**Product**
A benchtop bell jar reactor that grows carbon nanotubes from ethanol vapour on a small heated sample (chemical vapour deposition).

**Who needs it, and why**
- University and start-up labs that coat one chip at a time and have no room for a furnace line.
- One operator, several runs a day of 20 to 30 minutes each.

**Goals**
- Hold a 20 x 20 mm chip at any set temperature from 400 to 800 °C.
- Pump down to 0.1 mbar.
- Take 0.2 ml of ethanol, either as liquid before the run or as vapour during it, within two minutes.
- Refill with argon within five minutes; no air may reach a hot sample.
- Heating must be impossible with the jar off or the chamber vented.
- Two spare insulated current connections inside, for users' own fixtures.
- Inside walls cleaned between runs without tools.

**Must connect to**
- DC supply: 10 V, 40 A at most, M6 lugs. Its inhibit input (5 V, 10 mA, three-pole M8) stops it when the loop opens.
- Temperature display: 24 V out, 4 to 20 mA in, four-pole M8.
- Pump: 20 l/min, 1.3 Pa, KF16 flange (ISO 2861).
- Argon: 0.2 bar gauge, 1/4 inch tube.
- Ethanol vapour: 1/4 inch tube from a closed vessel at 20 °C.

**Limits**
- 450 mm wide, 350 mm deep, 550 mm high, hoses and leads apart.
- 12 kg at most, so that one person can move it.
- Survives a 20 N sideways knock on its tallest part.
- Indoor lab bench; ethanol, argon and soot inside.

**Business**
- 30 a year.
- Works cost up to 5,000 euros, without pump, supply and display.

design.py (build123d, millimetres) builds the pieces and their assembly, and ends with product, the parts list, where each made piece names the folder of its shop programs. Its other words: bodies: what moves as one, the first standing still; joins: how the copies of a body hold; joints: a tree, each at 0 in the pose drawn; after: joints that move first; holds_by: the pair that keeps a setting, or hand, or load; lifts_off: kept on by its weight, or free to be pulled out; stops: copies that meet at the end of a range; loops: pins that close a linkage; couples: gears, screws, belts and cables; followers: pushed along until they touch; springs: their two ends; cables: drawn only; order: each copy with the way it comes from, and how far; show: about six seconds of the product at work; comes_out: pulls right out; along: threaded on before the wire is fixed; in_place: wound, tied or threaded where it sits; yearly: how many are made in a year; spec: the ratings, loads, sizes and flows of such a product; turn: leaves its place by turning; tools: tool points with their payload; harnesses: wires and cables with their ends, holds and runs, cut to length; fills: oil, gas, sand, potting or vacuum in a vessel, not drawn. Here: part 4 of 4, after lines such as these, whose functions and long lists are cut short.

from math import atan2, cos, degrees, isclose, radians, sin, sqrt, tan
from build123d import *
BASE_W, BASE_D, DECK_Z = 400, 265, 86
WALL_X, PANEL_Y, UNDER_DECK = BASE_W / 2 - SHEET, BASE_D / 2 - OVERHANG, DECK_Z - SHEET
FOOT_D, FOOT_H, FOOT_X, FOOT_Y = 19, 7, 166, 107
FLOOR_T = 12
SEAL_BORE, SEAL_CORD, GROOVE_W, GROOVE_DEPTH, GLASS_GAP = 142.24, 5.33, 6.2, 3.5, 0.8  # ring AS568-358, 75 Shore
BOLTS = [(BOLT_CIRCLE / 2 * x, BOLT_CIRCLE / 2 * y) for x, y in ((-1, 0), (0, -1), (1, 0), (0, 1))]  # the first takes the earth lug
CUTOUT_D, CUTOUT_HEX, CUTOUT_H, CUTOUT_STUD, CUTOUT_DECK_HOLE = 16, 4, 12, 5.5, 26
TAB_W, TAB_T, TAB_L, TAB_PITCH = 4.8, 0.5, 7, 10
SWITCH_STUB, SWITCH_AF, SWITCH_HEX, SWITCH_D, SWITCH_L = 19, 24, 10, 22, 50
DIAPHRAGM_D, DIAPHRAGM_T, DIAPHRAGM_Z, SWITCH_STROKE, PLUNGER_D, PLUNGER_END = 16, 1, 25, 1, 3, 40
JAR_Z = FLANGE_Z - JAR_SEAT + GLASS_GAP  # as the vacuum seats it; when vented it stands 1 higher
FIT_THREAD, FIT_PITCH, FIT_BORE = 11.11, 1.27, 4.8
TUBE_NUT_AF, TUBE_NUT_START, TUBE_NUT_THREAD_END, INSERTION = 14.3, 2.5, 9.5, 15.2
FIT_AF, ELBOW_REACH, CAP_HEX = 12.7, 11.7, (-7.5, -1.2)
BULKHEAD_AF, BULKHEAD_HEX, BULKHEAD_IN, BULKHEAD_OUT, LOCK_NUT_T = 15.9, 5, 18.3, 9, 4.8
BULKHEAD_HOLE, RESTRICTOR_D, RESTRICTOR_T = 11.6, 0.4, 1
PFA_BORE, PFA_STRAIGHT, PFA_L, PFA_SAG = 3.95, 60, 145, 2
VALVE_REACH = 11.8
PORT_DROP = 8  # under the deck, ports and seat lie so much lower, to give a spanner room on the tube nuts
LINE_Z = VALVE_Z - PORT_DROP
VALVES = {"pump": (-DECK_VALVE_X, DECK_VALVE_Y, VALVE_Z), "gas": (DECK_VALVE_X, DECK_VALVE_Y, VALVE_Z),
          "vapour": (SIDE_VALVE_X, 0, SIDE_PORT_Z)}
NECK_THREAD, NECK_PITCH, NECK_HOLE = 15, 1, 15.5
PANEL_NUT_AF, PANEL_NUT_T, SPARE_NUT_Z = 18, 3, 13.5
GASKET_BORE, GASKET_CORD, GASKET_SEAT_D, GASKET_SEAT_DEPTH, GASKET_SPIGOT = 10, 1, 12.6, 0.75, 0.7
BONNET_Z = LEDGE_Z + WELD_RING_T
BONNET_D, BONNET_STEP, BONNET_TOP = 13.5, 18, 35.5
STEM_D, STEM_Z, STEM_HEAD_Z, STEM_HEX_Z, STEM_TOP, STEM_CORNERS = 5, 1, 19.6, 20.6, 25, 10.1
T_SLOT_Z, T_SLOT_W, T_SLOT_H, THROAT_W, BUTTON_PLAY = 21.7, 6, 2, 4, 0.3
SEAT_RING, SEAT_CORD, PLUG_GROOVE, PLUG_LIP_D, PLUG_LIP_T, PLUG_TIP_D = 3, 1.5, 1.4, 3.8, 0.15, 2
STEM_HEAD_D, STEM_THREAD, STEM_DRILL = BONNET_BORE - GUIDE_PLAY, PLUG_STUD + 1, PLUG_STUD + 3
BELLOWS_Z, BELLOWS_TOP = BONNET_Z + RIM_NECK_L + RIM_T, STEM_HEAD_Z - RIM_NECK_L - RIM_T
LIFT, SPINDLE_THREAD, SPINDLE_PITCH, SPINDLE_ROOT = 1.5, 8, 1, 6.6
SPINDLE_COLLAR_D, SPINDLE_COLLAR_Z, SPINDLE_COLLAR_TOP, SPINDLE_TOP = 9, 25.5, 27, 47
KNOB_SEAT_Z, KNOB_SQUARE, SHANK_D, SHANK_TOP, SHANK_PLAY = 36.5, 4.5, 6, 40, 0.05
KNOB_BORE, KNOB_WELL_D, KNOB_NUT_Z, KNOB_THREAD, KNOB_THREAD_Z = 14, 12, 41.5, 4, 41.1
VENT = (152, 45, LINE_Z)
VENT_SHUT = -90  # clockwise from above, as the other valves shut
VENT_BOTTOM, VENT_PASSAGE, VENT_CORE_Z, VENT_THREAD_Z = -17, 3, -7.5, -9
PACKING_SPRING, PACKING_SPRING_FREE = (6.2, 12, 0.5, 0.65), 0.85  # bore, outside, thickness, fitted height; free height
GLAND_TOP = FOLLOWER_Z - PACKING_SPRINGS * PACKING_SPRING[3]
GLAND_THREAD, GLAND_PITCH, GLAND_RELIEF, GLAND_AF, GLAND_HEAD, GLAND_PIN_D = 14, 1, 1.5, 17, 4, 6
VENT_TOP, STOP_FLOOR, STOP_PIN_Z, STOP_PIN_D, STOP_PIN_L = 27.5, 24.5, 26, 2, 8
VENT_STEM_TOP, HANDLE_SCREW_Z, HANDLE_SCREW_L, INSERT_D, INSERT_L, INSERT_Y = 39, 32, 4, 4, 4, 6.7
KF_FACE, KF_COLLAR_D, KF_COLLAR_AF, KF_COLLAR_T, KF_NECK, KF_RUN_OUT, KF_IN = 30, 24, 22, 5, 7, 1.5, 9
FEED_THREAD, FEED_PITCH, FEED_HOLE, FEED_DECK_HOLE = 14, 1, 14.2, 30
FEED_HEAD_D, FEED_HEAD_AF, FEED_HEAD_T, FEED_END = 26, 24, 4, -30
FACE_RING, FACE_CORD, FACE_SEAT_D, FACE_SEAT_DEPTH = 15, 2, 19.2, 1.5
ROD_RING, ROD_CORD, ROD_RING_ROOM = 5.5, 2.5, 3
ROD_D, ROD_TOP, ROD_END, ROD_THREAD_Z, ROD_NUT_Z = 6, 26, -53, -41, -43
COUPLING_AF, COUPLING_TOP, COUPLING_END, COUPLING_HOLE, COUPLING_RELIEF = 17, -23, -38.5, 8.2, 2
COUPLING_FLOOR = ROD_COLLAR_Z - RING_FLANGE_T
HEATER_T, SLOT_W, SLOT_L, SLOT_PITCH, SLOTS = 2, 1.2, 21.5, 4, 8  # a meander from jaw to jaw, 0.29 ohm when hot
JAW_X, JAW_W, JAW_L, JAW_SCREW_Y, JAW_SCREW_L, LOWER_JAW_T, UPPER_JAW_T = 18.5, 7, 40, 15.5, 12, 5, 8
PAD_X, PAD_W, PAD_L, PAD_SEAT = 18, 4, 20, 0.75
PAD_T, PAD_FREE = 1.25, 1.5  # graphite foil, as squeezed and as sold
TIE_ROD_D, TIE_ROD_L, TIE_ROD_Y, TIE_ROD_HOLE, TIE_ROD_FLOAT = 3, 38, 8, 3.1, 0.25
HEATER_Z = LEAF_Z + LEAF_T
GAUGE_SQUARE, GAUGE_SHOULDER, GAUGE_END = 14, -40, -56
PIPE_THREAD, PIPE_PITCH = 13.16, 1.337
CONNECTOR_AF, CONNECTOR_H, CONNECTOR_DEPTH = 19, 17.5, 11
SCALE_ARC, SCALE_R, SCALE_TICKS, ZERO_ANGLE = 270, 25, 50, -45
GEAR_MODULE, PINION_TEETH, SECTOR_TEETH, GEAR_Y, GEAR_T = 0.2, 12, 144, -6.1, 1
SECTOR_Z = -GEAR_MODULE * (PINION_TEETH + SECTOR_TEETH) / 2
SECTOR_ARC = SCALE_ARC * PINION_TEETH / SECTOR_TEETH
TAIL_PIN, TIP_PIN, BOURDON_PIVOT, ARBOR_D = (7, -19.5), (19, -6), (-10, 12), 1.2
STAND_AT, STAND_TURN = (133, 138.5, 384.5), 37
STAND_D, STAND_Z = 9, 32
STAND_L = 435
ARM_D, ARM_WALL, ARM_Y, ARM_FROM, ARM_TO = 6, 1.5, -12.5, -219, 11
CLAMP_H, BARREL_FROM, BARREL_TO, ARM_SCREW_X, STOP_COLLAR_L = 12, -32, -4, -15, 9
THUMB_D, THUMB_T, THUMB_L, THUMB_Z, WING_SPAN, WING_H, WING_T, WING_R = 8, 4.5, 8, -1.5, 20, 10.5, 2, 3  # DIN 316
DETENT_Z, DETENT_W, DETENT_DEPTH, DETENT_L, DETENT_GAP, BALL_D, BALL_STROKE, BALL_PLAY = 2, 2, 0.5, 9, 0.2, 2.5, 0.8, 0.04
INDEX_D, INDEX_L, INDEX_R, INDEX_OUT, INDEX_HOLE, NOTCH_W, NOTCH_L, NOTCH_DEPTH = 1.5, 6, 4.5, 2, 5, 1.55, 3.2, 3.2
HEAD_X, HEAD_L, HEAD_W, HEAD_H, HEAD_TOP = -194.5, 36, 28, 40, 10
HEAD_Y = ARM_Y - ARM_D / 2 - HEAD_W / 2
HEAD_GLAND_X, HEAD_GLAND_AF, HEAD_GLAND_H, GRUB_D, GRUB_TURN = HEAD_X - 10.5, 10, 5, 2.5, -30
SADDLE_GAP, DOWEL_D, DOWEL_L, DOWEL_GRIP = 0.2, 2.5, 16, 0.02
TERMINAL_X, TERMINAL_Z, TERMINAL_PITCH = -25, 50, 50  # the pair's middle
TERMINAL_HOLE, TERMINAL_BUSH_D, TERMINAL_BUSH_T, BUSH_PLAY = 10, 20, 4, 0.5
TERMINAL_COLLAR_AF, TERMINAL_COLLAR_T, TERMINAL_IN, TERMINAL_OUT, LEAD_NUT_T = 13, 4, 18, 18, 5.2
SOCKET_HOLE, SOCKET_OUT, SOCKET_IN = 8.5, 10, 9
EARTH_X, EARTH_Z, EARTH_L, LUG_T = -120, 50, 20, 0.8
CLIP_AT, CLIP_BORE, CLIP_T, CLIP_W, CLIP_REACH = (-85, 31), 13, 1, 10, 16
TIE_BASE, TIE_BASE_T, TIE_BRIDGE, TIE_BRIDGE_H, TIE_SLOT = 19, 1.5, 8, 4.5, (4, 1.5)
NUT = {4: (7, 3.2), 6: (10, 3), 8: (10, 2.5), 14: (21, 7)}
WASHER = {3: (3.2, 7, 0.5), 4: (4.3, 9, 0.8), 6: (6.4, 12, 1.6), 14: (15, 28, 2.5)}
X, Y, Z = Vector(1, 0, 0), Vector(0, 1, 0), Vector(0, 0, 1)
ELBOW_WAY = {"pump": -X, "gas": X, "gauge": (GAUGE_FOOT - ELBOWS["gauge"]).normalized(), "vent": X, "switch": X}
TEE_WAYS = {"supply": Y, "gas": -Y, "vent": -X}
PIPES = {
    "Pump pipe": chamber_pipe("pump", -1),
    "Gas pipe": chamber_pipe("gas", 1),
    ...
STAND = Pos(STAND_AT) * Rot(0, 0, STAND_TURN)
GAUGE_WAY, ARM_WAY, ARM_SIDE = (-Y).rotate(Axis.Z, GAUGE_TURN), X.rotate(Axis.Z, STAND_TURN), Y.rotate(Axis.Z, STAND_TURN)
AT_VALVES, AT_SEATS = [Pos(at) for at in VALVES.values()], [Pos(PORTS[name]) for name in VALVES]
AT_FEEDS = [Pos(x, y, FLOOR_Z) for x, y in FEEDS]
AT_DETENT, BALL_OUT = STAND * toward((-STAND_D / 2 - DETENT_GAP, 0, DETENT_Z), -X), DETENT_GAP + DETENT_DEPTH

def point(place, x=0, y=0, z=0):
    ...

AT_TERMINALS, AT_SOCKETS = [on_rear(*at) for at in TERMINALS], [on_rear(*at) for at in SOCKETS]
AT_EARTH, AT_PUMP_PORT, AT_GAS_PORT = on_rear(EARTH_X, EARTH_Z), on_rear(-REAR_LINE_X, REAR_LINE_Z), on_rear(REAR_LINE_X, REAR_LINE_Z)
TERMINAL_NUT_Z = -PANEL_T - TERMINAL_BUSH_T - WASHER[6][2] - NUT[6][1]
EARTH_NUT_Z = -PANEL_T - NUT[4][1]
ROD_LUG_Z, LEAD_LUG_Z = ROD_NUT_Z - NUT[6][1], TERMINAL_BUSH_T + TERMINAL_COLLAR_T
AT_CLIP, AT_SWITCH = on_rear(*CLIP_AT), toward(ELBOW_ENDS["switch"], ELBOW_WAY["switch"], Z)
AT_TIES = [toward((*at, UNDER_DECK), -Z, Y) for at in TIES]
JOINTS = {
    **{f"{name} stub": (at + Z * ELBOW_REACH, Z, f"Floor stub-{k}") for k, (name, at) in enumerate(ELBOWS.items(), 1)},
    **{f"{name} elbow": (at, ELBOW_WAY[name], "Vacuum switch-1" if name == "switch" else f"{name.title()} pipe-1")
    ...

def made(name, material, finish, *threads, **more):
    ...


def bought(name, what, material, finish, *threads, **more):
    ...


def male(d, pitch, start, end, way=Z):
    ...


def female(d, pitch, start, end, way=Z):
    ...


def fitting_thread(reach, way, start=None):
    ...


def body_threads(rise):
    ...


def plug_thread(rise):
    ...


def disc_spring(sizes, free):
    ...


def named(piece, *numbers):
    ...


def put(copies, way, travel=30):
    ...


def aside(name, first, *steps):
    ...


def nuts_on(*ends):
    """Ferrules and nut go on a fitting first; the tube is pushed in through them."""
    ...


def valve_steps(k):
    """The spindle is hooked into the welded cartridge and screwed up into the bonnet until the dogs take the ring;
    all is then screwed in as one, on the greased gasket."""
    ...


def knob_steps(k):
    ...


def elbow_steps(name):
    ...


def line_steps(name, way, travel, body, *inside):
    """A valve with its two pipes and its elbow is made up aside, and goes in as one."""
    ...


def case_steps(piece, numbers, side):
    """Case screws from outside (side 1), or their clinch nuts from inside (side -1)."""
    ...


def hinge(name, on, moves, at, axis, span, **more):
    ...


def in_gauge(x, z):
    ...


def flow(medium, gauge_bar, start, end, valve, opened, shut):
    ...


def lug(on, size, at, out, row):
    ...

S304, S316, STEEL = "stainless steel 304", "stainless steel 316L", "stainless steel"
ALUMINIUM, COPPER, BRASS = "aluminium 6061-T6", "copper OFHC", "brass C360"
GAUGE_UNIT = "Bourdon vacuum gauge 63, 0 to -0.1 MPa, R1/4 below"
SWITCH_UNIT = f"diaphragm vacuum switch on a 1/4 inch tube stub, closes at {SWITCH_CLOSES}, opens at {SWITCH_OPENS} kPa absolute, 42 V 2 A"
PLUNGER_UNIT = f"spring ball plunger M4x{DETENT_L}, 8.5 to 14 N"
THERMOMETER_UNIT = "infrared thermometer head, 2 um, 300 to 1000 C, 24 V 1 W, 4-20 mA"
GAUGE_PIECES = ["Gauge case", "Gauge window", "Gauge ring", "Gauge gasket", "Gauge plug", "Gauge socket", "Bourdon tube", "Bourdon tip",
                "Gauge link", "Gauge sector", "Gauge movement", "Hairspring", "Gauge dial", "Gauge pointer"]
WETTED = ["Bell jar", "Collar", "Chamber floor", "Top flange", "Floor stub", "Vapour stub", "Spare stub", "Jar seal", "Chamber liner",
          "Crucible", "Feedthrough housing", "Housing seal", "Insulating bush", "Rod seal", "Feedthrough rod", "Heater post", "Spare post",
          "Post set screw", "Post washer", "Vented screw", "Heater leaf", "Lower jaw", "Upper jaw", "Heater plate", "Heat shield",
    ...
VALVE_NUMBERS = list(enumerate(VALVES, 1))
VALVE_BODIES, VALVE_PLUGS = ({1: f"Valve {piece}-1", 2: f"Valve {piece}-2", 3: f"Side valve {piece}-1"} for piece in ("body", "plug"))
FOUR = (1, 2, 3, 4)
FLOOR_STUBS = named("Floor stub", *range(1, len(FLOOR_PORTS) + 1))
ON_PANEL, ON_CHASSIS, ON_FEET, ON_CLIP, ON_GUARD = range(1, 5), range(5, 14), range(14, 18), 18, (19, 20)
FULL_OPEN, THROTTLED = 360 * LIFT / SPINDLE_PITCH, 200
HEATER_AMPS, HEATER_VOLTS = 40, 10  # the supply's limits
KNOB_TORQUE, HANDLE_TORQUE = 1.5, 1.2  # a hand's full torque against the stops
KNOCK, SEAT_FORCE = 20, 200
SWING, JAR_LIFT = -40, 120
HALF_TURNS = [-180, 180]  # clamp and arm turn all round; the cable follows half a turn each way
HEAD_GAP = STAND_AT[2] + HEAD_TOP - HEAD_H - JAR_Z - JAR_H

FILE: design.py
STAND_RISE = STAND_Z + STAND_L - STAND_AT[2] - CLAMP_H / 2
ARM_TRAVEL = BARREL_FROM - HEAD_X - HEAD_L / 2
IN_CHAMBER = (0, -20, 200)
LEADS_END_Y = 190  # from here the leads go on to the separate supply
POLES = [(1, -1, "HEAT+", "red"), (2, 1, "HEAT-", "black")]
HEATER_RUNS = {1: [128, [-10, 40, TERMINAL_Z], [-10, 85, TERMINAL_Z]], 2: [148, [10, 40, 46], [20, 65, 40], [42, 88, 42]]}
SIGNALS = [("+24V", "brown"), ("OUT+", "white"), ("0V", "blue"), ("OUT-", "black")]
SIGNAL_AMPS, INHIBIT_AMPS = 0.04, 0.01
SIGNAL_CORES = [[net, str(pin), str(pin), colour, SIGNAL_AMPS] for pin, (net, colour) in enumerate(SIGNALS, 1)]

product = {
    "name": "Benchtop bell jar CNT CVD system",
    "yearly": 30,
    "pieces": {
        **made("Cover", "steel DC01", "black paint"),
        **made("Chassis", "steel DC01", "#c4c6cc paint"),
        **made("Rear panel", "mild steel S235", "#c4c6cc paint"),
        **bought("Case screw", "ISO7380 M4x8", S304, STEEL),
        "Clinch nut": {"bought": "CLINCH M4"},
        **bought("Foot", f"screw-on rubber foot {FOOT_D} x {FOOT_H}", "rubber", "black rubber", grams=2),

        **made("Chamber floor", S304, "chrome"),
        **made("Collar", S304, "chrome"),
        **made("Top flange", S304, "chrome"),
        **made("Floor stub", S316, STEEL),
        **made("Vapour stub", S316, STEEL),
        **made("Spare stub", S316, STEEL),
        **bought("Chamber bolt", "ISO4762 M4x8", S304, STEEL),
        **bought("Chamber washer", "ISO7089 M4", S304, STEEL),
        **bought("Jar seal", f"ORING {SEAL_BORE}x{SEAL_CORD}", "rubber FKM", "black rubber"),
        **made("Bell jar", "borosilicate glass 3.3", "clear"),
        **made("Crucible", "quartz glass", "clear"),
        # Its hexagon and stud are brass
        **bought("Thermal cutout", "bimetal thermal cut-out on an M4 stud, opens at 100 C, 250 V 10 A", "bakelite", "black plastic",
                 male(4, 0.7, 0, CUTOUT_STUD), grams=6),
        **bought("Vacuum switch", SWITCH_UNIT, S316, STEEL, grams=58),
        **bought("Diaphragm", SWITCH_UNIT, S316, STEEL, grams=2),
        **made("Chamber liner", S304, "blackened steel"),

        **made("Feedthrough housing", S304, STEEL, male(FEED_THREAD, FEED_PITCH, -FLOOR_T, FEED_END)),
        **bought("Housing seal", f"ORING {FACE_RING}x{FACE_CORD}", "rubber FKM", "black rubber"),
        **bought("Mounting washer", "ISO7089 M14", S304, STEEL),
        **bought("Mounting nut", "ISO4035 M14x1", S304, STEEL),
        **made("Insulating bush", "PEEK", "#c9b896 plastic"),
        **made("Feedthrough rod", COPPER, "copper", male(ROD_D, 1, ROD_THREAD_Z, ROD_END)),
        **made("Centring ring", "PEEK", "#c9b896 plastic"),
        **bought("Rod seal", f"ORING {ROD_RING}x{ROD_CORD}", "rubber FKM", "black rubber"),
        **made("Pressure ring", "PEEK", "#c9b896 plastic"),
        **made("Coupling nut", BRASS, "brass", female(FEED_THREAD, FEED_PITCH, COUPLING_TOP, COUPLING_FLOOR + COUPLING_RELIEF)),
        **bought("Terminal nut", "ISO4035 M6", "brass", "brass"),

        **made("Heater post", COPPER, "#3c3836 nickel"),
        **made("Spare post", COPPER, "#3c3836 nickel"),
        **bought("Post set screw", "ISO4026 M3x3", S304, STEEL),
        **made("Heater leaf", S304, "nickel"),
        **made("Lower jaw", "molybdenum", STEEL),
        **made("Upper jaw", "molybdenum", STEEL),
        **bought("Jaw screw", f"molybdenum socket cap screw M3x{JAW_SCREW_L}, graphite coated", "molybdenum", STEEL,
                 male(3, 0.5, 0, -JAW_SCREW_L), grams=1.4),
        **bought("Jaw pad", f"flexible graphite strip {PAD_W} x {PAD_FREE}, 1 g/cm3, {PAD_L} long", "graphite", "graphite", grams=0.12),
        **bought("Tie rod", f"ground alumina rod {TIE_ROD_D} x {TIE_ROD_L}", "alumina", "white ceramic", grams=1),
        **made("Heater plate", "graphite", "graphite"),
        **made("Heat shield", S304, STEEL),
        **bought("Sample", "oxidised silicon chip 20 x 20 with catalyst film", "crystal silicon", "#2b2d36 paint", grams=0.5, prop=True),
        **bought("Post washer", "ISO7089 M3", S304, STEEL),
        **bought("Vented screw", "vented socket cap screw M3x8", S304, STEEL, male(3, 0.5, 0, -8), grams=0.9),

        **made("Valve body", S316, STEEL, *body_threads(PORT_DROP)),
        **made("Side valve body", S316, STEEL, *body_threads(0)),
        **bought("Valve gasket", f"ORING {GASKET_BORE}x{GASKET_CORD}", "rubber FKM", "black rubber"),
        **made("Weld ring", S316, STEEL),
        **made("Bellows", S316, STEEL),
        **made("Valve stem", S316, STEEL, female(3, 0.5, STEM_Z, STEM_Z + STEM_THREAD)),
        **made("Valve plug", S316, STEEL, plug_thread(PORT_DROP)),
        **made("Side valve plug", S316, STEEL, plug_thread(0)),
        **bought("Seat ring", f"ORING {SEAT_RING}x{SEAT_CORD}", "rubber FKM", "black rubber"),
        **made("Valve bonnet", S316, STEEL, male(NECK_THREAD, NECK_PITCH, BONNET_STEP, BONNET_Z),
               female(SPINDLE_THREAD, SPINDLE_PITCH, BONNET_TOP, SPINDLE_COLLAR_TOP + LIFT)),
        **made("Valve spindle", "bronze CuAl10", "bronze",
               male(SPINDLE_THREAD, SPINDLE_PITCH, SPINDLE_COLLAR_TOP + 2 * SPINDLE_PITCH, KNOB_SEAT_Z),
               male(KNOB_THREAD, 0.7, KNOB_THREAD_Z, SPINDLE_TOP)),
        **made("Valve knob", ALUMINIUM, "#0c6446 anodised"),
        **made("Knob cap", "aluminium 5052-H32", "white paint"),
        **bought("Knob nut", "ISO10511 M4", S304, STEEL),
        **made("Panel nut", S304, STEEL, female(NECK_THREAD, NECK_PITCH, 0, PANEL_NUT_T)),

        **made("Vent body", S316, STEEL, fitting_thread(VALVE_REACH, X), fitting_thread(VALVE_REACH, -X),
               male(NECK_THREAD, NECK_PITCH, STOP_FLOOR, DECK_Z - LINE_Z), female(GLAND_THREAD, GLAND_PITCH, VENT_BOTTOM, VENT_THREAD_Z)),
        **made("Vent liner", "PTFE", "white plastic"),
        **made("Vent plug", S316, STEEL),
        **made("Vent follower", S316, STEEL),
        **bought("Packing spring", disc_spring(PACKING_SPRING, PACKING_SPRING_FREE), "stainless spring steel 301", STEEL, grams=0.33),
        **made("Vent gland", S316, STEEL, male(GLAND_THREAD, GLAND_PITCH, GLAND_TOP, VENT_BOTTOM + GLAND_RELIEF)),
        **bought("Stop pin", f"spring pin ISO 8752 {STOP_PIN_D}x{STOP_PIN_L}", "stainless spring steel 301", STEEL, grams=0.1),
        **made("Vent handle", "PA12", "black plastic"),
        **bought("Handle insert", f"INSERT M3x{INSERT_L}", "brass", "brass"),
        **bought("Handle set screw", "ISO4026 M3x4", S304, STEEL),

        **bought("Tube nut", "tube fitting nut 1/4 inch", S316, STEEL,
                 female(FIT_THREAD, FIT_PITCH, TUBE_NUT_START, TUBE_NUT_THREAD_END), grams=9),
        **bought("Ferrule set", "twin ferrule set 1/4 inch", S316, STEEL, grams=1.4),
        **bought("Elbow", "union elbow for 1/4 inch tube", S316, STEEL,
                 fitting_thread(ELBOW_REACH, X), fitting_thread(ELBOW_REACH, Z), grams=26),
        **bought("Tee", "union tee for 1/4 inch tube", S316, STEEL, *[fitting_thread(ELBOW_REACH, way) for way in TEE_WAYS.values()], grams=32),
        **bought("Bulkhead union", f"bulkhead union for 1/4 inch tube, with {RESTRICTOR_D} orifice", S316, STEEL,
                 fitting_thread(BULKHEAD_IN, -Z, 1), fitting_thread(BULKHEAD_OUT, Z), grams=29),
        **bought("Gauge connector", "bulkhead connector, 1/4 inch tube to Rc1/4", S316, STEEL, fitting_thread(BULKHEAD_IN, -Z, 1),
                 female(PIPE_THREAD, PIPE_PITCH, CONNECTOR_H, CONNECTOR_H - CONNECTOR_DEPTH), grams=46),
        **bought("Lock nut", "bulkhead lock nut 7/16-20", S316, STEEL, female(FIT_THREAD, FIT_PITCH, 0, LOCK_NUT_T), grams=4.6),
        **bought("Port cap", "cap for 1/4 inch tube", S316, STEEL, fitting_thread(0, Z), grams=11),
        **made("Pump port", S304, STEEL, fitting_thread(KF_IN, -Z), male(NECK_THREAD, NECK_PITCH, -KF_RUN_OUT, -KF_NECK)),
        **{name: made(name, S316, STEEL)[name] for name in PIPES},
        **bought("Vapour tube", "PFA tube 6.35 x 3.95", "PFA", "#c9cbd0 plastic", grams=6),

        **bought("Gauge case", GAUGE_UNIT, S304, STEEL, grams=60),
        **bought("Gauge window", GAUGE_UNIT, "glass", "clear", grams=14),
        **bought("Gauge ring", GAUGE_UNIT, "aluminium", "aluminium", grams=5),
        **bought("Gauge gasket", GAUGE_UNIT, "rubber NBR", "black rubber", grams=0.5),
        **bought("Gauge plug", GAUGE_UNIT, "rubber NBR", "#c6c832 plastic", grams=0.5),
        **bought("Gauge socket", GAUGE_UNIT, S316, STEEL, male(PIPE_THREAD, PIPE_PITCH, GAUGE_SHOULDER, GAUGE_END), grams=44),
        **bought("Bourdon tube", GAUGE_UNIT, S316, STEEL, grams=3.4, flexible=True),
        **bought("Bourdon tip", GAUGE_UNIT, S316, STEEL, grams=0.7),
        **bought("Gauge link", GAUGE_UNIT, "brass", "brass", grams=0.3),
        **bought("Gauge sector", GAUGE_UNIT, "brass", "brass", grams=0.8),
        **bought("Gauge movement", GAUGE_UNIT, "brass", "nickel", grams=6),
        **bought("Hairspring", GAUGE_UNIT, "phosphor bronze", "bronze", grams=0.02, flexible=True),
        **bought("Gauge dial", GAUGE_UNIT, "aluminium", "white paint", grams=4.5),
        **bought("Gauge pointer", GAUGE_UNIT, "aluminium", "black paint", grams=0.2),
        **bought("Thread tape", "PTFE thread tape", "PTFE", "white plastic", grams=0.2),

        **made("Post holder", ALUMINIUM, "black anodised"),
        **bought("Holder screw", "ISO7380 M4x10", S304, STEEL),
        **bought("Holder set screw", "ISO4026 M4x6", S304, STEEL),
        **made("Stand post", S304, STEEL),
        **made("Cross clamp", ALUMINIUM, "black anodised"),
        **bought("Thumb screw", f"wing screw DIN 316 M4x{THUMB_L}", S304, "blackened steel", male(4, 0.7, 0, -THUMB_L), grams=4),
        **bought("Ball plunger", PLUNGER_UNIT, S304, STEEL, male(4, 0.7, DETENT_L, 0), grams=0.6),
        **bought("Plunger ball", PLUNGER_UNIT, "stainless steel 440C", STEEL, grams=0.06),
        **made("Arm", S304, STEEL),
        **made("Stop collar", ALUMINIUM, "black anodised"),
        **bought("Index pin", f"ISO2338 {INDEX_D}x{INDEX_L}", S304, STEEL),
        **bought("Arm set screw", "ISO4026 M3x3", S304, STEEL),
        **bought("Thermometer head", THERMOMETER_UNIT, "aluminium", "black paint", grams=80),
        **bought("Thermometer lens", THERMOMETER_UNIT, "glass", "clear", grams=1),
        **bought("Head screw", "ISO4762 M2.5x35", S304, STEEL),
        **made("Head saddle", ALUMINIUM, "black anodised"),
        **bought("Head dowel", f"ISO2338 {DOWEL_D}x{DOWEL_L}", S304, STEEL),

        **made("Terminal stud", BRASS, "brass", male(ROD_D, 1, -TERMINAL_BUSH_T, -TERMINAL_IN),
               male(ROD_D, 1, LEAD_LUG_Z + WASHER[6][2], TERMINAL_OUT)),
        **made("Terminal bush", "phenolic laminate", "#5a3520 plastic"),
        **made("Insulating washer", "phenolic laminate", "#5a3520 plastic"),
        **bought("Terminal washer", "ISO7089 M6", "brass", "brass"),
        **bought("Spring washer", "DIN137 M6", "stainless spring steel 301", STEEL),
        **bought("Lead nut", "ISO4032 M6", "brass", "brass"),
        **made("Terminal guard", "PA12", "black plastic"),
        **bought("Lead clip", f"nylon P-clip {CLIP_BORE}", "PA6", "black plastic", grams=1),
        **bought("Tie mount", f"self-adhesive cable tie mount {TIE_BASE} x {TIE_BASE}", "PA6", "white plastic", grams=1),
        **bought("Earth stud", f"ROD M4x{EARTH_L}", "brass", "brass"),
        **bought("Earth nut", "ISO4032 M4", "brass", "brass"),
        **bought("Signal socket", "M8 panel socket, 4 poles, 30 V 4 A", "brass", "nickel", male(8, 0.5, 0, -SOCKET_IN), grams=6),
        **bought("Interlock socket", "M8 panel socket, 3 poles, 60 V 4 A", "brass", "nickel", male(8, 0.5, 0, -SOCKET_IN), grams=6),
        **bought("Socket nut", "panel nut M8x0.5", "brass", "nickel", female(8, 0.5, 0, NUT[8][1]), grams=0.8),
    },
    "bodies": {
        "frame": ["Cover-1"],
        "jar": ["Bell jar-1"],
        **{f"{name} knob": [f"{piece}-{k}" for piece in ("Valve spindle", "Valve knob", "Knob nut", "Knob cap")] for k, name in VALVE_NUMBERS},
        **{f"{name} stem": [f"Valve stem-{k}", VALVE_PLUGS[k], f"Seat ring-{k}"] for k, name in VALVE_NUMBERS},
        "vent plug": ["Vent plug-1", "Stop pin-1", "Vent handle-1", "Handle insert-1", "Handle set screw-1"],
        "clamp": ["Cross clamp-1", "Ball plunger-1"],
        "ball": ["Plunger ball-1"],
        "set screw": ["Arm set screw-1"],
        "thumb screw": ["Thumb screw-1"],
        "arm": ["Arm-1", "Stop collar-1", "Index pin-1", "Arm set screw-2", "Thermometer head-1", "Thermometer lens-1", "Head screw-1",
                "Head saddle-1", "Head dowel-1"],
        "pointer": ["Gauge pointer-1"],
        "sector": ["Gauge sector-1"],
        "link": ["Gauge link-1"],
        "tip": ["Bourdon tip-1"],
        "diaphragm": ["Diaphragm-1"],
    },
    "joins": [
        *[[nut, "Rear panel-1", "press"] for nut in named("Clinch nut", *ON_PANEL, ON_CLIP, *ON_GUARD)],
        *[[nut, "Chassis-1", "press"] for nut in named("Clinch nut", *ON_CHASSIS, *ON_FEET)],
        # TIG, all round on the vacuum side
        *[[piece, "Chamber floor-1", "weld"] for piece in ("Collar-1", *FLOOR_STUBS)],
        *[[piece, "Collar-1", "weld"] for piece in ("Top flange-1", "Vapour stub-1", "Spare stub-1")],
        # Laser; each bellows' other end is welded in the same way to its stem's rim, and stands under springs
        *[[f"Bellows-{k}", f"Weld ring-{k}", "weld"] for k, _ in VALVE_NUMBERS],
        # An adhesive film; the cap peels off to reach the nut
        *[[f"Knob cap-{k}", f"Valve knob-{k}", "glue"] for k, _ in VALVE_NUMBERS],
        # The nut swages the ferrules onto the tube
        *[[f"Ferrule set-{k}", tube, "crimp"] for k, (_, _, tube) in enumerate(JOINTS.values(), 1) if tube],
        ["Vent liner-1", "Vent body-1", "press"],
        ["Stop pin-1", "Vent plug-1", "press"],
        ["Handle insert-1", "Vent handle-1", "press"],  # knurled, and melted in
        ["Head dowel-1", "Head saddle-1", "press"],
        ["Index pin-1", "Stop collar-1", "press"],
        *[[mount, "Cover-1", "glue"] for mount in named("Tie mount", 1, 2)],
        ["Thread tape-1", "Gauge socket-1", "linked"],  # wound on the whole thread, inside the connector too
        ["Jar seal-1", "Top flange-1", "rests"],
        ["Chamber liner-1", "Chamber floor-1", "rests"],
        ["Crucible-1", "Chamber floor-1", "rests"],
        ["Sample-1", "Heater plate-1", "rests"],
    ],
    "joints": [
        # The jar is lifted by hand, and nothing guides it above its recess
        {"name": "jar lift", "type": "slide", "on": "frame", "moves": "jar", "at": [0, 0, JAR_Z], "axis": Z, "range": [0, JAR_LIFT],
         "lifts_off": True, "comes_out": True, "after": {"clamp screw": 180, "stand.turn": SWING}},
        # 0 is where the plug's shoulder lands; its ring leaves the seat half a turn further on
        *[{"name": f"{name} valve", "type": "screw", "on": "frame", "moves": f"{name} knob", "at": VALVES[name], "axis": Z,
           "pitch": SPINDLE_PITCH, "range": [0, FULL_OPEN]} for _, name in VALVE_NUMBERS],
        *[{"name": f"{name} lift", "type": "slide", "on": "frame", "moves": f"{name} stem", "at": VALVES[name], "axis": Z,
           "range": [0, LIFT]} for _, name in VALVE_NUMBERS],
        hinge("vent valve", "frame", "vent plug", VENT, Z, [VENT_SHUT, 0], holds_by=["Vent liner-1", "Vent plug-1"]),
        # Swung clear of the jar, the clamp slides further down
        {"name": "stand", "type": "turn-slide", "on": "frame", "moves": "clamp", "at": STAND_AT, "axis": Z, "comes_out": True,
         "range": {"slide": [-HEAD_GAP, STAND_RISE], "turn": HALF_TURNS}, "after": {"clamp screw": 180},
         "holds_by": ["Thumb screw-1", "Stand post-1"]},
        {"name": "detent", "type": "slide", "on": "clamp", "moves": "ball", "at": point(AT_DETENT), "axis": -ARM_WAY,
         "range": [BALL_OUT - BALL_STROKE, BALL_OUT]},
        {"name": "clamp screw", "type": "screw", "on": "clamp", "moves": "thumb screw", "at": point(STAND, z=THUMB_Z), "axis": ARM_SIDE,
         "pitch": 0.7, "range": [0, 8 * 360], "comes_out": True},
        {"name": "reach", "type": "turn-slide", "on": "clamp", "moves": "arm", "at": point(STAND, ARM_SCREW_X, ARM_Y), "axis": ARM_WAY,
         "range": {"slide": [0, ARM_TRAVEL], "turn": HALF_TURNS}, "after": {"arm screw": 180, "reach.slide": INDEX_L},
         "holds_by": ["Arm set screw-1", "Arm-1"]},
        {"name": "arm screw", "type": "screw", "on": "clamp", "moves": "set screw", "at": point(STAND, ARM_SCREW_X, ARM_Y),
         "axis": -ARM_SIDE, "pitch": 0.5, "range": [0, 6 * 360], "comes_out": True},
        hinge("gauge", "frame", "pointer", in_gauge(0, 0), GAUGE_WAY, [0, SCALE_ARC], holds_by="load"),
        hinge("gauge sector", "frame", "sector", in_gauge(0, SECTOR_Z), GAUGE_WAY, [-SECTOR_ARC, 0]),
        hinge("gauge link", "sector", "link", in_gauge(*TAIL_PIN), GAUGE_WAY, [-5, 30]),
        hinge("bourdon", "frame", "tip", in_gauge(*BOURDON_PIVOT), GAUGE_WAY, [-6, 0], flexes="Bourdon tube-1"),
        {"name": "interlock", "type": "slide", "on": "frame", "moves": "diaphragm", "at": point(AT_SWITCH, z=DIAPHRAGM_Z),
         "axis": -ELBOW_WAY["switch"], "range": [0, SWITCH_STROKE], "holds_by": "load"},
    ],
    # Each spindle's button turns in its stem's T-slot
    "loops": [{"between": ["link", "tip"], "at": in_gauge(*TIP_PIN), "axis": GAUGE_WAY},
              *[{"between": [f"{name} stem", f"{name} knob"], "at": point(at, z=T_SLOT_Z + T_SLOT_H / 2), "axis": Z, "type": "slot", "along": X}
                for name, at in zip(VALVES, AT_VALVES)]],
    "couples": [{"follows": "gauge sector", "drive": "gauge", "ratio": -PINION_TEETH / SECTOR_TEETH,
                 "between": ["Gauge sector-1", "Gauge pointer-1"]}],
    "followers": [{"joint": "detent", "between": ["Plunger ball-1", "Stand post-1"], "toward": -1}],
    "springs": [{"copy": f"Bellows-{k}", "from": ["frame", point(AT_VALVES[k - 1], z=BELLOWS_Z)],
                 "to": [f"{name} stem", point(AT_VALVES[k - 1], z=BELLOWS_TOP)]} for k, name in VALVE_NUMBERS],
    "stops": [
        {"joint": "jar lift", "at": 0, "between": ["Bell jar-1", "Jar seal-1"]},
        *[{"joint": f"{name} lift", "at": 0, "between": [VALVE_PLUGS[k], VALVE_BODIES[k]]} for k, name in VALVE_NUMBERS],
        *[{"joint": f"{name} valve", "at": FULL_OPEN, "between": [f"Valve spindle-{k}", f"Valve bonnet-{k}"]} for k, name in VALVE_NUMBERS],
        {"joint": "stand.slide", "at": -HEAD_GAP, "between": ["Thermometer head-1", "Bell jar-1"]},
        {"joint": "reach.slide", "at": 0, "between": ["Stop collar-1", "Cross clamp-1"]},
        {"joint": "reach.slide", "at": ARM_TRAVEL, "between": ["Thermometer head-1", "Cross clamp-1"]},
        *[{"joint": "vent valve", "at": angle, "between": ["Stop pin-1", "Vent body-1"]} for angle in (VENT_SHUT, 0)],
        *[{"joint": "interlock", "at": end, "between": ["Diaphragm-1", "Vacuum switch-1"]} for end in (0, SWITCH_STROKE)],
    ],
    # The dose is pipetted into the crucible before the jar goes on, or fed later as vapour, in a minute with the vapour valve open.
    #   Shut in, it gives 2.8 kPa; all cracked and at 150 C, 16.3, and 28 with all the argon that the vacuum switch lets stay.
    "fills": [{"in": "Crucible-1", "of": "fuel", "litres": 0.0002}],  # ethanol
    # Every axis is worked by hand or by the gas, so there are no drives.
    "tools": [{"on": "Heater plate-1", "at": [0, 0, HEATER_Z + HEATER_T], "payload_kg": 0.005}],
    # Heater: up to 10 V and 40 A DC from the separate supply, which switches and limits it; supply leads to the two terminal
    #   studs, heater cables to rods 1 and 2, then posts, leaves and plate. Rods 3 and 4 are spare.
    #   About 20 A and 115 W hold 800 C, with the rods near 80 C; at 10 V the hot plate takes 35 A.
    # Thermometer: 24 V, 40 mA, and its 4-20 mA signal, from the separate display by the display cable to socket 2,
    #   the signal link to socket 1, and the head's own cable.
    # Interlock: 5 V, 10 mA from the supply's inhibit input, by the inhibit lead and the interlock loop through the thermal
    #   cut-out and the vacuum switch in series. The loop is open while the floor is hot, and from 30 kPa until the chamber
    #   is pumped to 8. It needs a supply that shuts off on an open loop
    # Earth: from the supply by the earth lead to the rear stud, and by the earth bond to the first chamber bolt.
    "harnesses": [
        *[{"name": f"Heater cable {k}", "after": "Case screw-4",
           "ends": {"rod": lug(f"Terminal nut-{k}", "M6", point(AT_FEEDS[k - 1], z=ROD_LUG_Z), Vector(-side, 1, 0).normalized(), -Z),
                    "stud": lug(f"Terminal nut-{k + 4}", "M6", point(AT_TERMINALS[k - 1], z=TERMINAL_NUT_Z), X, -Y)},
           "runs": [["rod", *HEATER_RUNS[k], "stud"]],
           "wires": [[net, "rod.1", "stud.1", f"10 mm2 silicone {colour}", HEATER_AMPS]]}
          for k, side, net, colour in POLES],
        {"name": "Earth bond", "after": "Case screw-4",
         "ends": {"chamber": lug("Cover-1", "M4", [*BOLTS[0], UNDER_DECK], -X, -Z),
                  "stud": lug("Earth nut-2", "M4", point(AT_EARTH, z=EARTH_NUT_Z), Z, -Y)},
         "runs": [["chamber", 150, [-110, 25, 78], [EARTH_X, 90, 76], "stud"]],
         "wires": [["PE", "chamber.1", "stud.1", "2.5 mm2 green-yellow"]]},
        {"name": "Signal link", "after": "Case screw-4",
         "ends": {end: {"on": f"Signal socket-{k}", "by": "solder", "at": point(AT_SOCKETS[k - 1], z=-SOCKET_IN), "out": -Y, "row": X,
                        "pitch": 1.5} for k, end in ((1, "head"), (2, "display"))},
         "runs": [{"via": ["head", 65, [52, 86, 58], "display"], "cover": "twisted"}],
         "wires": [[net, f"head.{pin}", f"display.{pin}", f"AWG24 {colour}", SIGNAL_AMPS] for pin, (net, colour) in enumerate(SIGNALS, 1)]},
        {"name": "Interlock loop", "after": "Case screw-4",
         "ends": {"heat": {"on": "Thermal cutout-1", "by": "flag 4.8", "at": [0, TAB_W / 2, DECK_Z - CUTOUT_H - TAB_L / 2], "out": Y,
                           "row": X, "pitch": TAB_PITCH},
                  "vacuum": {"on": "Vacuum switch-1", "by": "flag 4.8", "at": point(AT_SWITCH, z=SWITCH_L + TAB_L / 2) + Y * TAB_W / 2,
                             "out": Y, "row": Z, "pitch": TAB_PITCH},
                  "supply": {"on": "Interlock socket-1", "by": "solder", "at": point(AT_SOCKETS[2], z=-SOCKET_IN), "out": -Y, "row": X,
                             "pitch": 1.7}},
         "holds": {**{f"tie {k}": {"tie": f"Tie mount-{k}", "at": point(at, z=TIE_BRIDGE_H + 2), "along": X} for k, at in enumerate(AT_TIES, 1)},
                   "branch": {"at": [-28, 67, 78], "along": X}},
         "runs": [{"via": via, "cover": "twisted"} for via in (["vacuum", 105, [120, 55, 50], [108, 62, 77], "tie 1", 106, "branch"],
                                                                ["heat", 80, [-4, 50, 76], "branch", 28, "tie 2", 80, [-88, 80, 64], "supply"])],
         "wires": [[net, start, end, "AWG22 silicone yellow", INHIBIT_AMPS] for net, start, end in
                   (("INHIBIT", "supply.1", "heat.1"), ("LINK", "heat.2", "vacuum.1"), ("COMMON", "vacuum.2", "supply.3"))]},
        {"name": "Thermometer cable",
         "ends": {"head": {"on": "Thermometer head-1", "by": "lead", "at": point(STAND, HEAD_GLAND_X, HEAD_Y, HEAD_TOP + HEAD_GLAND_H),
                           "out": (3 * Z + 2 * ARM_WAY).normalized()},
                  "plug": {"on": "Signal socket-1", "by": "M8 4", "at": point(AT_SOCKETS[0], z=SOCKET_OUT), "out": Y,
                           "exit": (2 * X - Z).normalized()}},
         "runs": [["head", 545, [4, 5, 414], [14, 13, 415], [29, 25, 412], [62, 49, 389], [95, 72, 345], [129, 96, 280],
                   [151, 126, 207], [150, 152, 136], [128, 162, 85], [108, 158, 58], [88, 151, 50], "plug"]],
         "cables": [{"kind": "4x0.14 flex cable black", "d": 3.2, "from": "head", "to": "plug", "cores": SIGNAL_CORES}]},
        {"name": "Display cable",
         "ends": {"plug": {"on": "Signal socket-2", "by": "M8 4", "at": point(AT_SOCKETS[1], z=SOCKET_OUT), "out": Y,
                           "exit": (X - 2 * Z).normalized()},
                  "display": {"by": "open", "at": [300, 130, 3], "out": (3 * Y - 4 * X).normalized()}},
         "runs": [["plug", 320, [70, 153, 16], [105, 163, 4], [145, 180, 3], [180, 194, 3], [215, 192, 3], [256, 165, 3], "display"]],
         "cables": [{"kind": "4x0.34 screened cable black", "d": 5.7, "from": "plug", "to": "display", "cores": SIGNAL_CORES}]},
        {"name": "Supply leads", "after": "@thermometer",
         "ends": {**{f"stud {k}": lug(f"Terminal stud-{k}", "M6", point(at, z=LEAD_LUG_Z), -Z, Y)
                     for k, at in enumerate(AT_TERMINALS, 1)},
                  "supply": {"by": "open", "at": [-125, LEADS_END_Y, 7], "out": -Y, "row": -Z, "pitch": 7}},
         "holds": {"clip": {"by": "Lead clip-1", "at": point(AT_CLIP, 0, CLIP_REACH, CLIP_T + CLIP_BORE / 2), "along": X}},
         "runs": [["stud 1", 51, "clip"], ["stud 2", 105, [-18, 129, 11], [-50, 130, 8], "clip"], ["clip", 92, [-117, 145, 9], "supply"]],
         "wires": [[net, f"stud {k}.1", f"supply.{k}", f"10 mm2 silicone {colour}", HEATER_AMPS] for k, _, net, colour in POLES]},
        {"name": "Earth lead", "after": "@thermometer",
         "ends": {"stud": lug("Earth nut-1", "M4", point(AT_EARTH, z=NUT[4][1]), -(X + Z).normalized(), Y),
                  "supply": {"by": "open", "at": [-140, LEADS_END_Y, 2], "out": -Y}},
         "runs": [["stud", 95, [-141, 140, 15], "supply"]],
         "wires": [["PE", "stud.1", "supply.1", "2.5 mm2 green-yellow"]]},
        {"name": "Inhibit lead",
         "ends": {"plug": {"on": "Interlock socket-1", "by": "M8 3", "at": point(AT_SOCKETS[2], z=SOCKET_OUT), "out": Y},
                  "supply": {"by": "open", "at": [-110, LEADS_END_Y + 35, 2.5], "out": -Y}},
         "runs": [["plug", 90, [-100, 188, 27], "supply"]],
         "cables": [{"kind": "2x0.25 cable black", "d": 4.2, "from": "plug", "to": "supply",
                     "cores": [["INHIBIT", "1", "1", "brown", INHIBIT_AMPS], ["COMMON", "3", "3", "blue", INHIBIT_AMPS]]}]},
    ],
    "order": [
        {"put": ["Cover-1"]},
        aside("chamber", "Chamber floor-1",
              put(FLOOR_STUBS, -Z),
              aside("collar", "Collar-1", put("Vapour stub-1", -X), put("Spare stub-1", X), put("Top flange-1", Z)),
              put("@collar", Z),
              put(named("Housing seal", *FOUR), Z, 60),
              put(named("Feedthrough housing", *FOUR), Z, 90),
              *[put(named(piece, *FOUR), -Z, 90) for piece in ("Mounting washer", "Mounting nut", "Insulating bush", "Rod seal",
                                                               "Pressure ring", "Feedthrough rod", "Centring ring", "Coupling nut")],
              put([*named("Terminal nut", 1, 2), "Thermal cutout-1"], -Z, 50)),
        put("@chamber", Z, 60),
        put(named("Chamber washer", 1, 2, 3), -Z),
        put(named("Chamber bolt", 2, 3, 4), -Z),
        put("Gauge connector-1", Z),
        put("Lock nut-2", -Z),
        *nuts_on("gauge connector"),
        aside("gauge line", "Gauge pipe-1", *elbow_steps("gauge")),
        put("@gauge line", -Z, 70),

        aside("argon lines", "Tee-1", *nuts_on(*[f"{name} tee" for name in TEE_WAYS]), put("Supply pipe-1", Y, 20),
              *line_steps("vent", -X, 20, "Vent body-1", put("Vent plug-1", -Z, 60),
                          *[put(copy, -Z) for copy in ("Vent liner-1", "Vent follower-1", *named("Packing spring", *FOUR), "Vent gland-1")],
                          put("Stop pin-1", -Y, 12)),
              *line_steps("gas", -Y, 20, "Valve body-2", *valve_steps(2))),
        put("@argon lines", -Z, 110),
        {"group": "switch line", "steps": [{"put": ["Vacuum switch-1", "Diaphragm-1"]}, *elbow_steps("switch")]},
        put("@switch line", -Z, 70),
        put(named("Tie mount", 1, 2), -Z),
        *line_steps("pump", -Z, 110, "Valve body-1", *valve_steps(1)),
        put(named("Panel nut", 1, 2, 3), Z, 40),
        *knob_steps(1),
        *knob_steps(2),
        aside("vent handle", "Vent handle-1", put("Handle insert-1", Y, 12)),
        put("@vent handle", Z),
        put("Handle set screw-1", Y, 12),
        aside("rear panel", "Rear panel-1",
              *case_steps("Clinch nut", ON_PANEL, -1),
              put(named("Clinch nut", ON_CLIP, *ON_GUARD), -Y),
              put(["Pump port-1", "Bulkhead union-1", *named("Terminal bush", 1, 2), *named("Signal socket", 1, 2),
                   "Interlock socket-1", "Earth stud-1"], Y),
              put([*named("Terminal stud", 1, 2), "Earth nut-1"], Y),
              put(["Panel nut-5", "Lock nut-1", *named("Insulating washer", 1, 2), *named("Socket nut", 1, 2, 3),
                   "Earth nut-2"], -Y),
              put(named("Terminal washer", 1, 2), -Y),
              put(named("Terminal nut", 5, 6), -Y),
              *nuts_on("pump port", "gas union", "gas port"),
              put("Post holder-1", Y),
              put(named("Holder screw", *FOUR), -Y)),
        put("@rear panel", Y, 60),
        *case_steps("Case screw", ON_PANEL, 1),
        put(named("Spring washer", 1, 2), -Z, 14),
        put([*named("Terminal nut", 3, 4), "Chamber bolt-1"], -Z, 14),
        put(named("Spring washer", 3, 4), -Y, 14),
        put([*named("Terminal nut", 7, 8), "Earth nut-4"], -Y, 14),
        aside("chassis", "Chassis-1",
              *case_steps("Clinch nut", ON_CHASSIS, -1),
              put(named("Clinch nut", *ON_FEET), Z),
              put(named("Foot", *FOUR), -Z),
              put(named("Case screw", *ON_FEET), -Z)),
        put("@chassis", -Z, 90),
        *case_steps("Case screw", ON_CHASSIS, 1),
        {"group": "gauge", "steps": [{"put": [f"{piece}-1" for piece in GAUGE_PIECES]}, {"put": ["Thread tape-1"], "in_place": "wound"}]},
        put("@gauge", Z),
        aside("vapour valve", "Side valve body-1", *valve_steps(3), put("Panel nut-4", Z, 40), *knob_steps(3),
              *nuts_on("vapour inner", "vapour outer")),
        put("@vapour valve", -X),
        put("Vapour tube-1", -X),
        aside("cap", "Port cap-1", *nuts_on("cap")),
        put("@cap", X),
        put("Heat shield-1", Z, 60),
        put(named("Post washer", 5, 6), Z, 60),
        put(named("Vented screw", 5, 6), Z, 60),
        put([*named("Heater post", 1, 2), *named("Spare post", 1, 2)], Z, 40),
        put("Post set screw-1", Y, 8),
        put(named("Post set screw", 2, 3, 4), -Y, 8),
        aside("heater", "Lower jaw-1", put(named("Tie rod", 1, 2), X, 12), put("Lower jaw-2", X, 12), put(named("Heater leaf", 1, 2), Z),
              put("Heater plate-1", Z), put(named("Jaw pad", 1, 2), Z), put(named("Upper jaw", 1, 2), Z), put(named("Jaw screw", *FOUR), Z)),
        put("@heater", Z),
        put(named("Post washer", *FOUR), Z),
        put(named("Vented screw", *FOUR), Z),
        put(["Chamber liner-1", "Sample-1", "Jar seal-1"], Z, 60),
        {"put": ["Crucible-1"], "path": [[0, 0, 1.5], [4, -20, 0], [0, 0, 60]]},
        put("Bell jar-1", Z),
        put("Stand post-1", Z, 60),
        put(named("Holder set screw", 1, 2), Y, 12),
        aside("thermometer", "Arm-1",
              put(["Thermometer head-1", "Thermometer lens-1"], -ARM_SIDE),
              aside("saddle", "Head saddle-1", put("Head dowel-1", -ARM_SIDE)),
              put("@saddle", ARM_SIDE), put("Head screw-1", -ARM_SIDE, 40),
              put("Cross clamp-1", ARM_WAY, 50),
              aside("stop collar", "Stop collar-1", put("Index pin-1", -ARM_WAY, 12)), put("@stop collar", ARM_WAY),
              put("Arm set screw-1", -ARM_SIDE), put("Arm set screw-2", -Z), put("Thumb screw-1", ARM_SIDE)),
        put("@thermometer", Z, 110),
        put(["Ball plunger-1", "Plunger ball-1"], -ARM_WAY, 12),
        put(named("Terminal washer", 3, 4), Y),
        put(named("Spring washer", 5, 6), Y),
        put([*named("Lead nut", 1, 2), "Earth nut-3"], Y),
        put(["Lead clip-1", "Terminal guard-1"], Y),
        put(named("Case screw", ON_CLIP, *ON_GUARD), Y),
    ],
    "show": [
        {"move": {"clamp screw": 180, "arm screw": 180}, "seconds": 0.2},
        {"move": {"stand.turn": SWING, "stand.slide": 20, "reach.slide": 40}, "seconds": 0.8},
        {"move": {"jar lift": JAR_LIFT}, "seconds": 1},
        {"move": {"jar lift": 0}, "seconds": 1},
        {"move": {"stand.turn": 0, "stand.slide": 0, "reach.slide": 0}, "seconds": 0.8},
        {"move": {"clamp screw": 0, "arm screw": 0, "vent valve": VENT_SHUT}, "seconds": 0.4},
        {"move": {"pump valve": FULL_OPEN, "gauge": SCALE_ARC, "interlock": SWITCH_STROKE}, "seconds": 1},
        {"move": {"gas valve": FULL_OPEN, "gauge": 252}, "seconds": 0.4},
        {"move": {"gas valve": 0, "gauge": SCALE_ARC}, "seconds": 0.4},
        {"move": {"pump valve": THROTTLED, "vapour valve": FULL_OPEN, "gauge": 255}, "seconds": 0.6},
        {"move": {"pump valve": FULL_OPEN, "vapour valve": 0, "gauge": SCALE_ARC}, "seconds": 0.4},
        {"move": {"pump valve": 0}, "seconds": 0.3},
        {"move": {"vent valve": 0, "gauge": 0, "interlock": 0}, "seconds": 0.6},
    ],
    "spec": {
        "grams": 9500,
        "volts": HEATER_VOLTS, "watts": HEATER_AMPS * HEATER_VOLTS, "range_c": [400, 800], "hot": {"Heater plate-1": 800},
        "vacuum": ["Bell jar-1", "Collar-1", "Chamber floor-1", "Top flange-1"], "mbar": 0.1, "meets": ["ethanol", "argon"],
        "wetted": [f"{piece}-1" for piece in WETTED],
        "loads": [*[{"in": copy, "bar": -1} for copy in ("Bell jar-1", "Collar-1")],
                  *[{"joint": f"{name} valve", "newton_metres": KNOB_TORQUE} for name in VALVES],
                  {"joint": "vent valve", "newton_metres": HANDLE_TORQUE},
                  {"on": "Stand post-1", "newtons": KNOCK, "way": Y, "at": [*STAND_AT[:2], STAND_Z + STAND_L]}],
        "work": [{"drive": f"{name} valve", "by": "finger", "out": f"{name} lift", "travel": LIFT, "newtons": SEAT_FORCE} for name in VALVES],
        "mates": [["Pump port-1", "KF16 flange", point(AT_PUMP_PORT, z=KF_FACE), Y],
                  ["Vapour stub-1", "weld end 6.35", JOINTS["vapour inner"][0], -X],
                  ["Spare stub-1", "weld end 6.35", JOINTS["cap"][0], X]],
        "flows": [
            flow("air", -1, IN_CHAMBER, point(AT_PUMP_PORT, z=KF_FACE - 5), "pump valve", FULL_OPEN, 0),
            flow("argon", 0.2, JOINTS["gas port"][0] - Y, IN_CHAMBER, "gas valve", FULL_OPEN, 0),
            flow("ethanol vapour", -0.95, JOINTS["vapour outer"][0] + Vector(2 - PFA_L, 0, -PFA_SAG), IN_CHAMBER,
                 "vapour valve", FULL_OPEN, 0),
            flow("argon", 0.2, JOINTS["gas port"][0] - Y, IN_CHAMBER, "vent valve", 0, VENT_SHUT),
        ],
    },
}
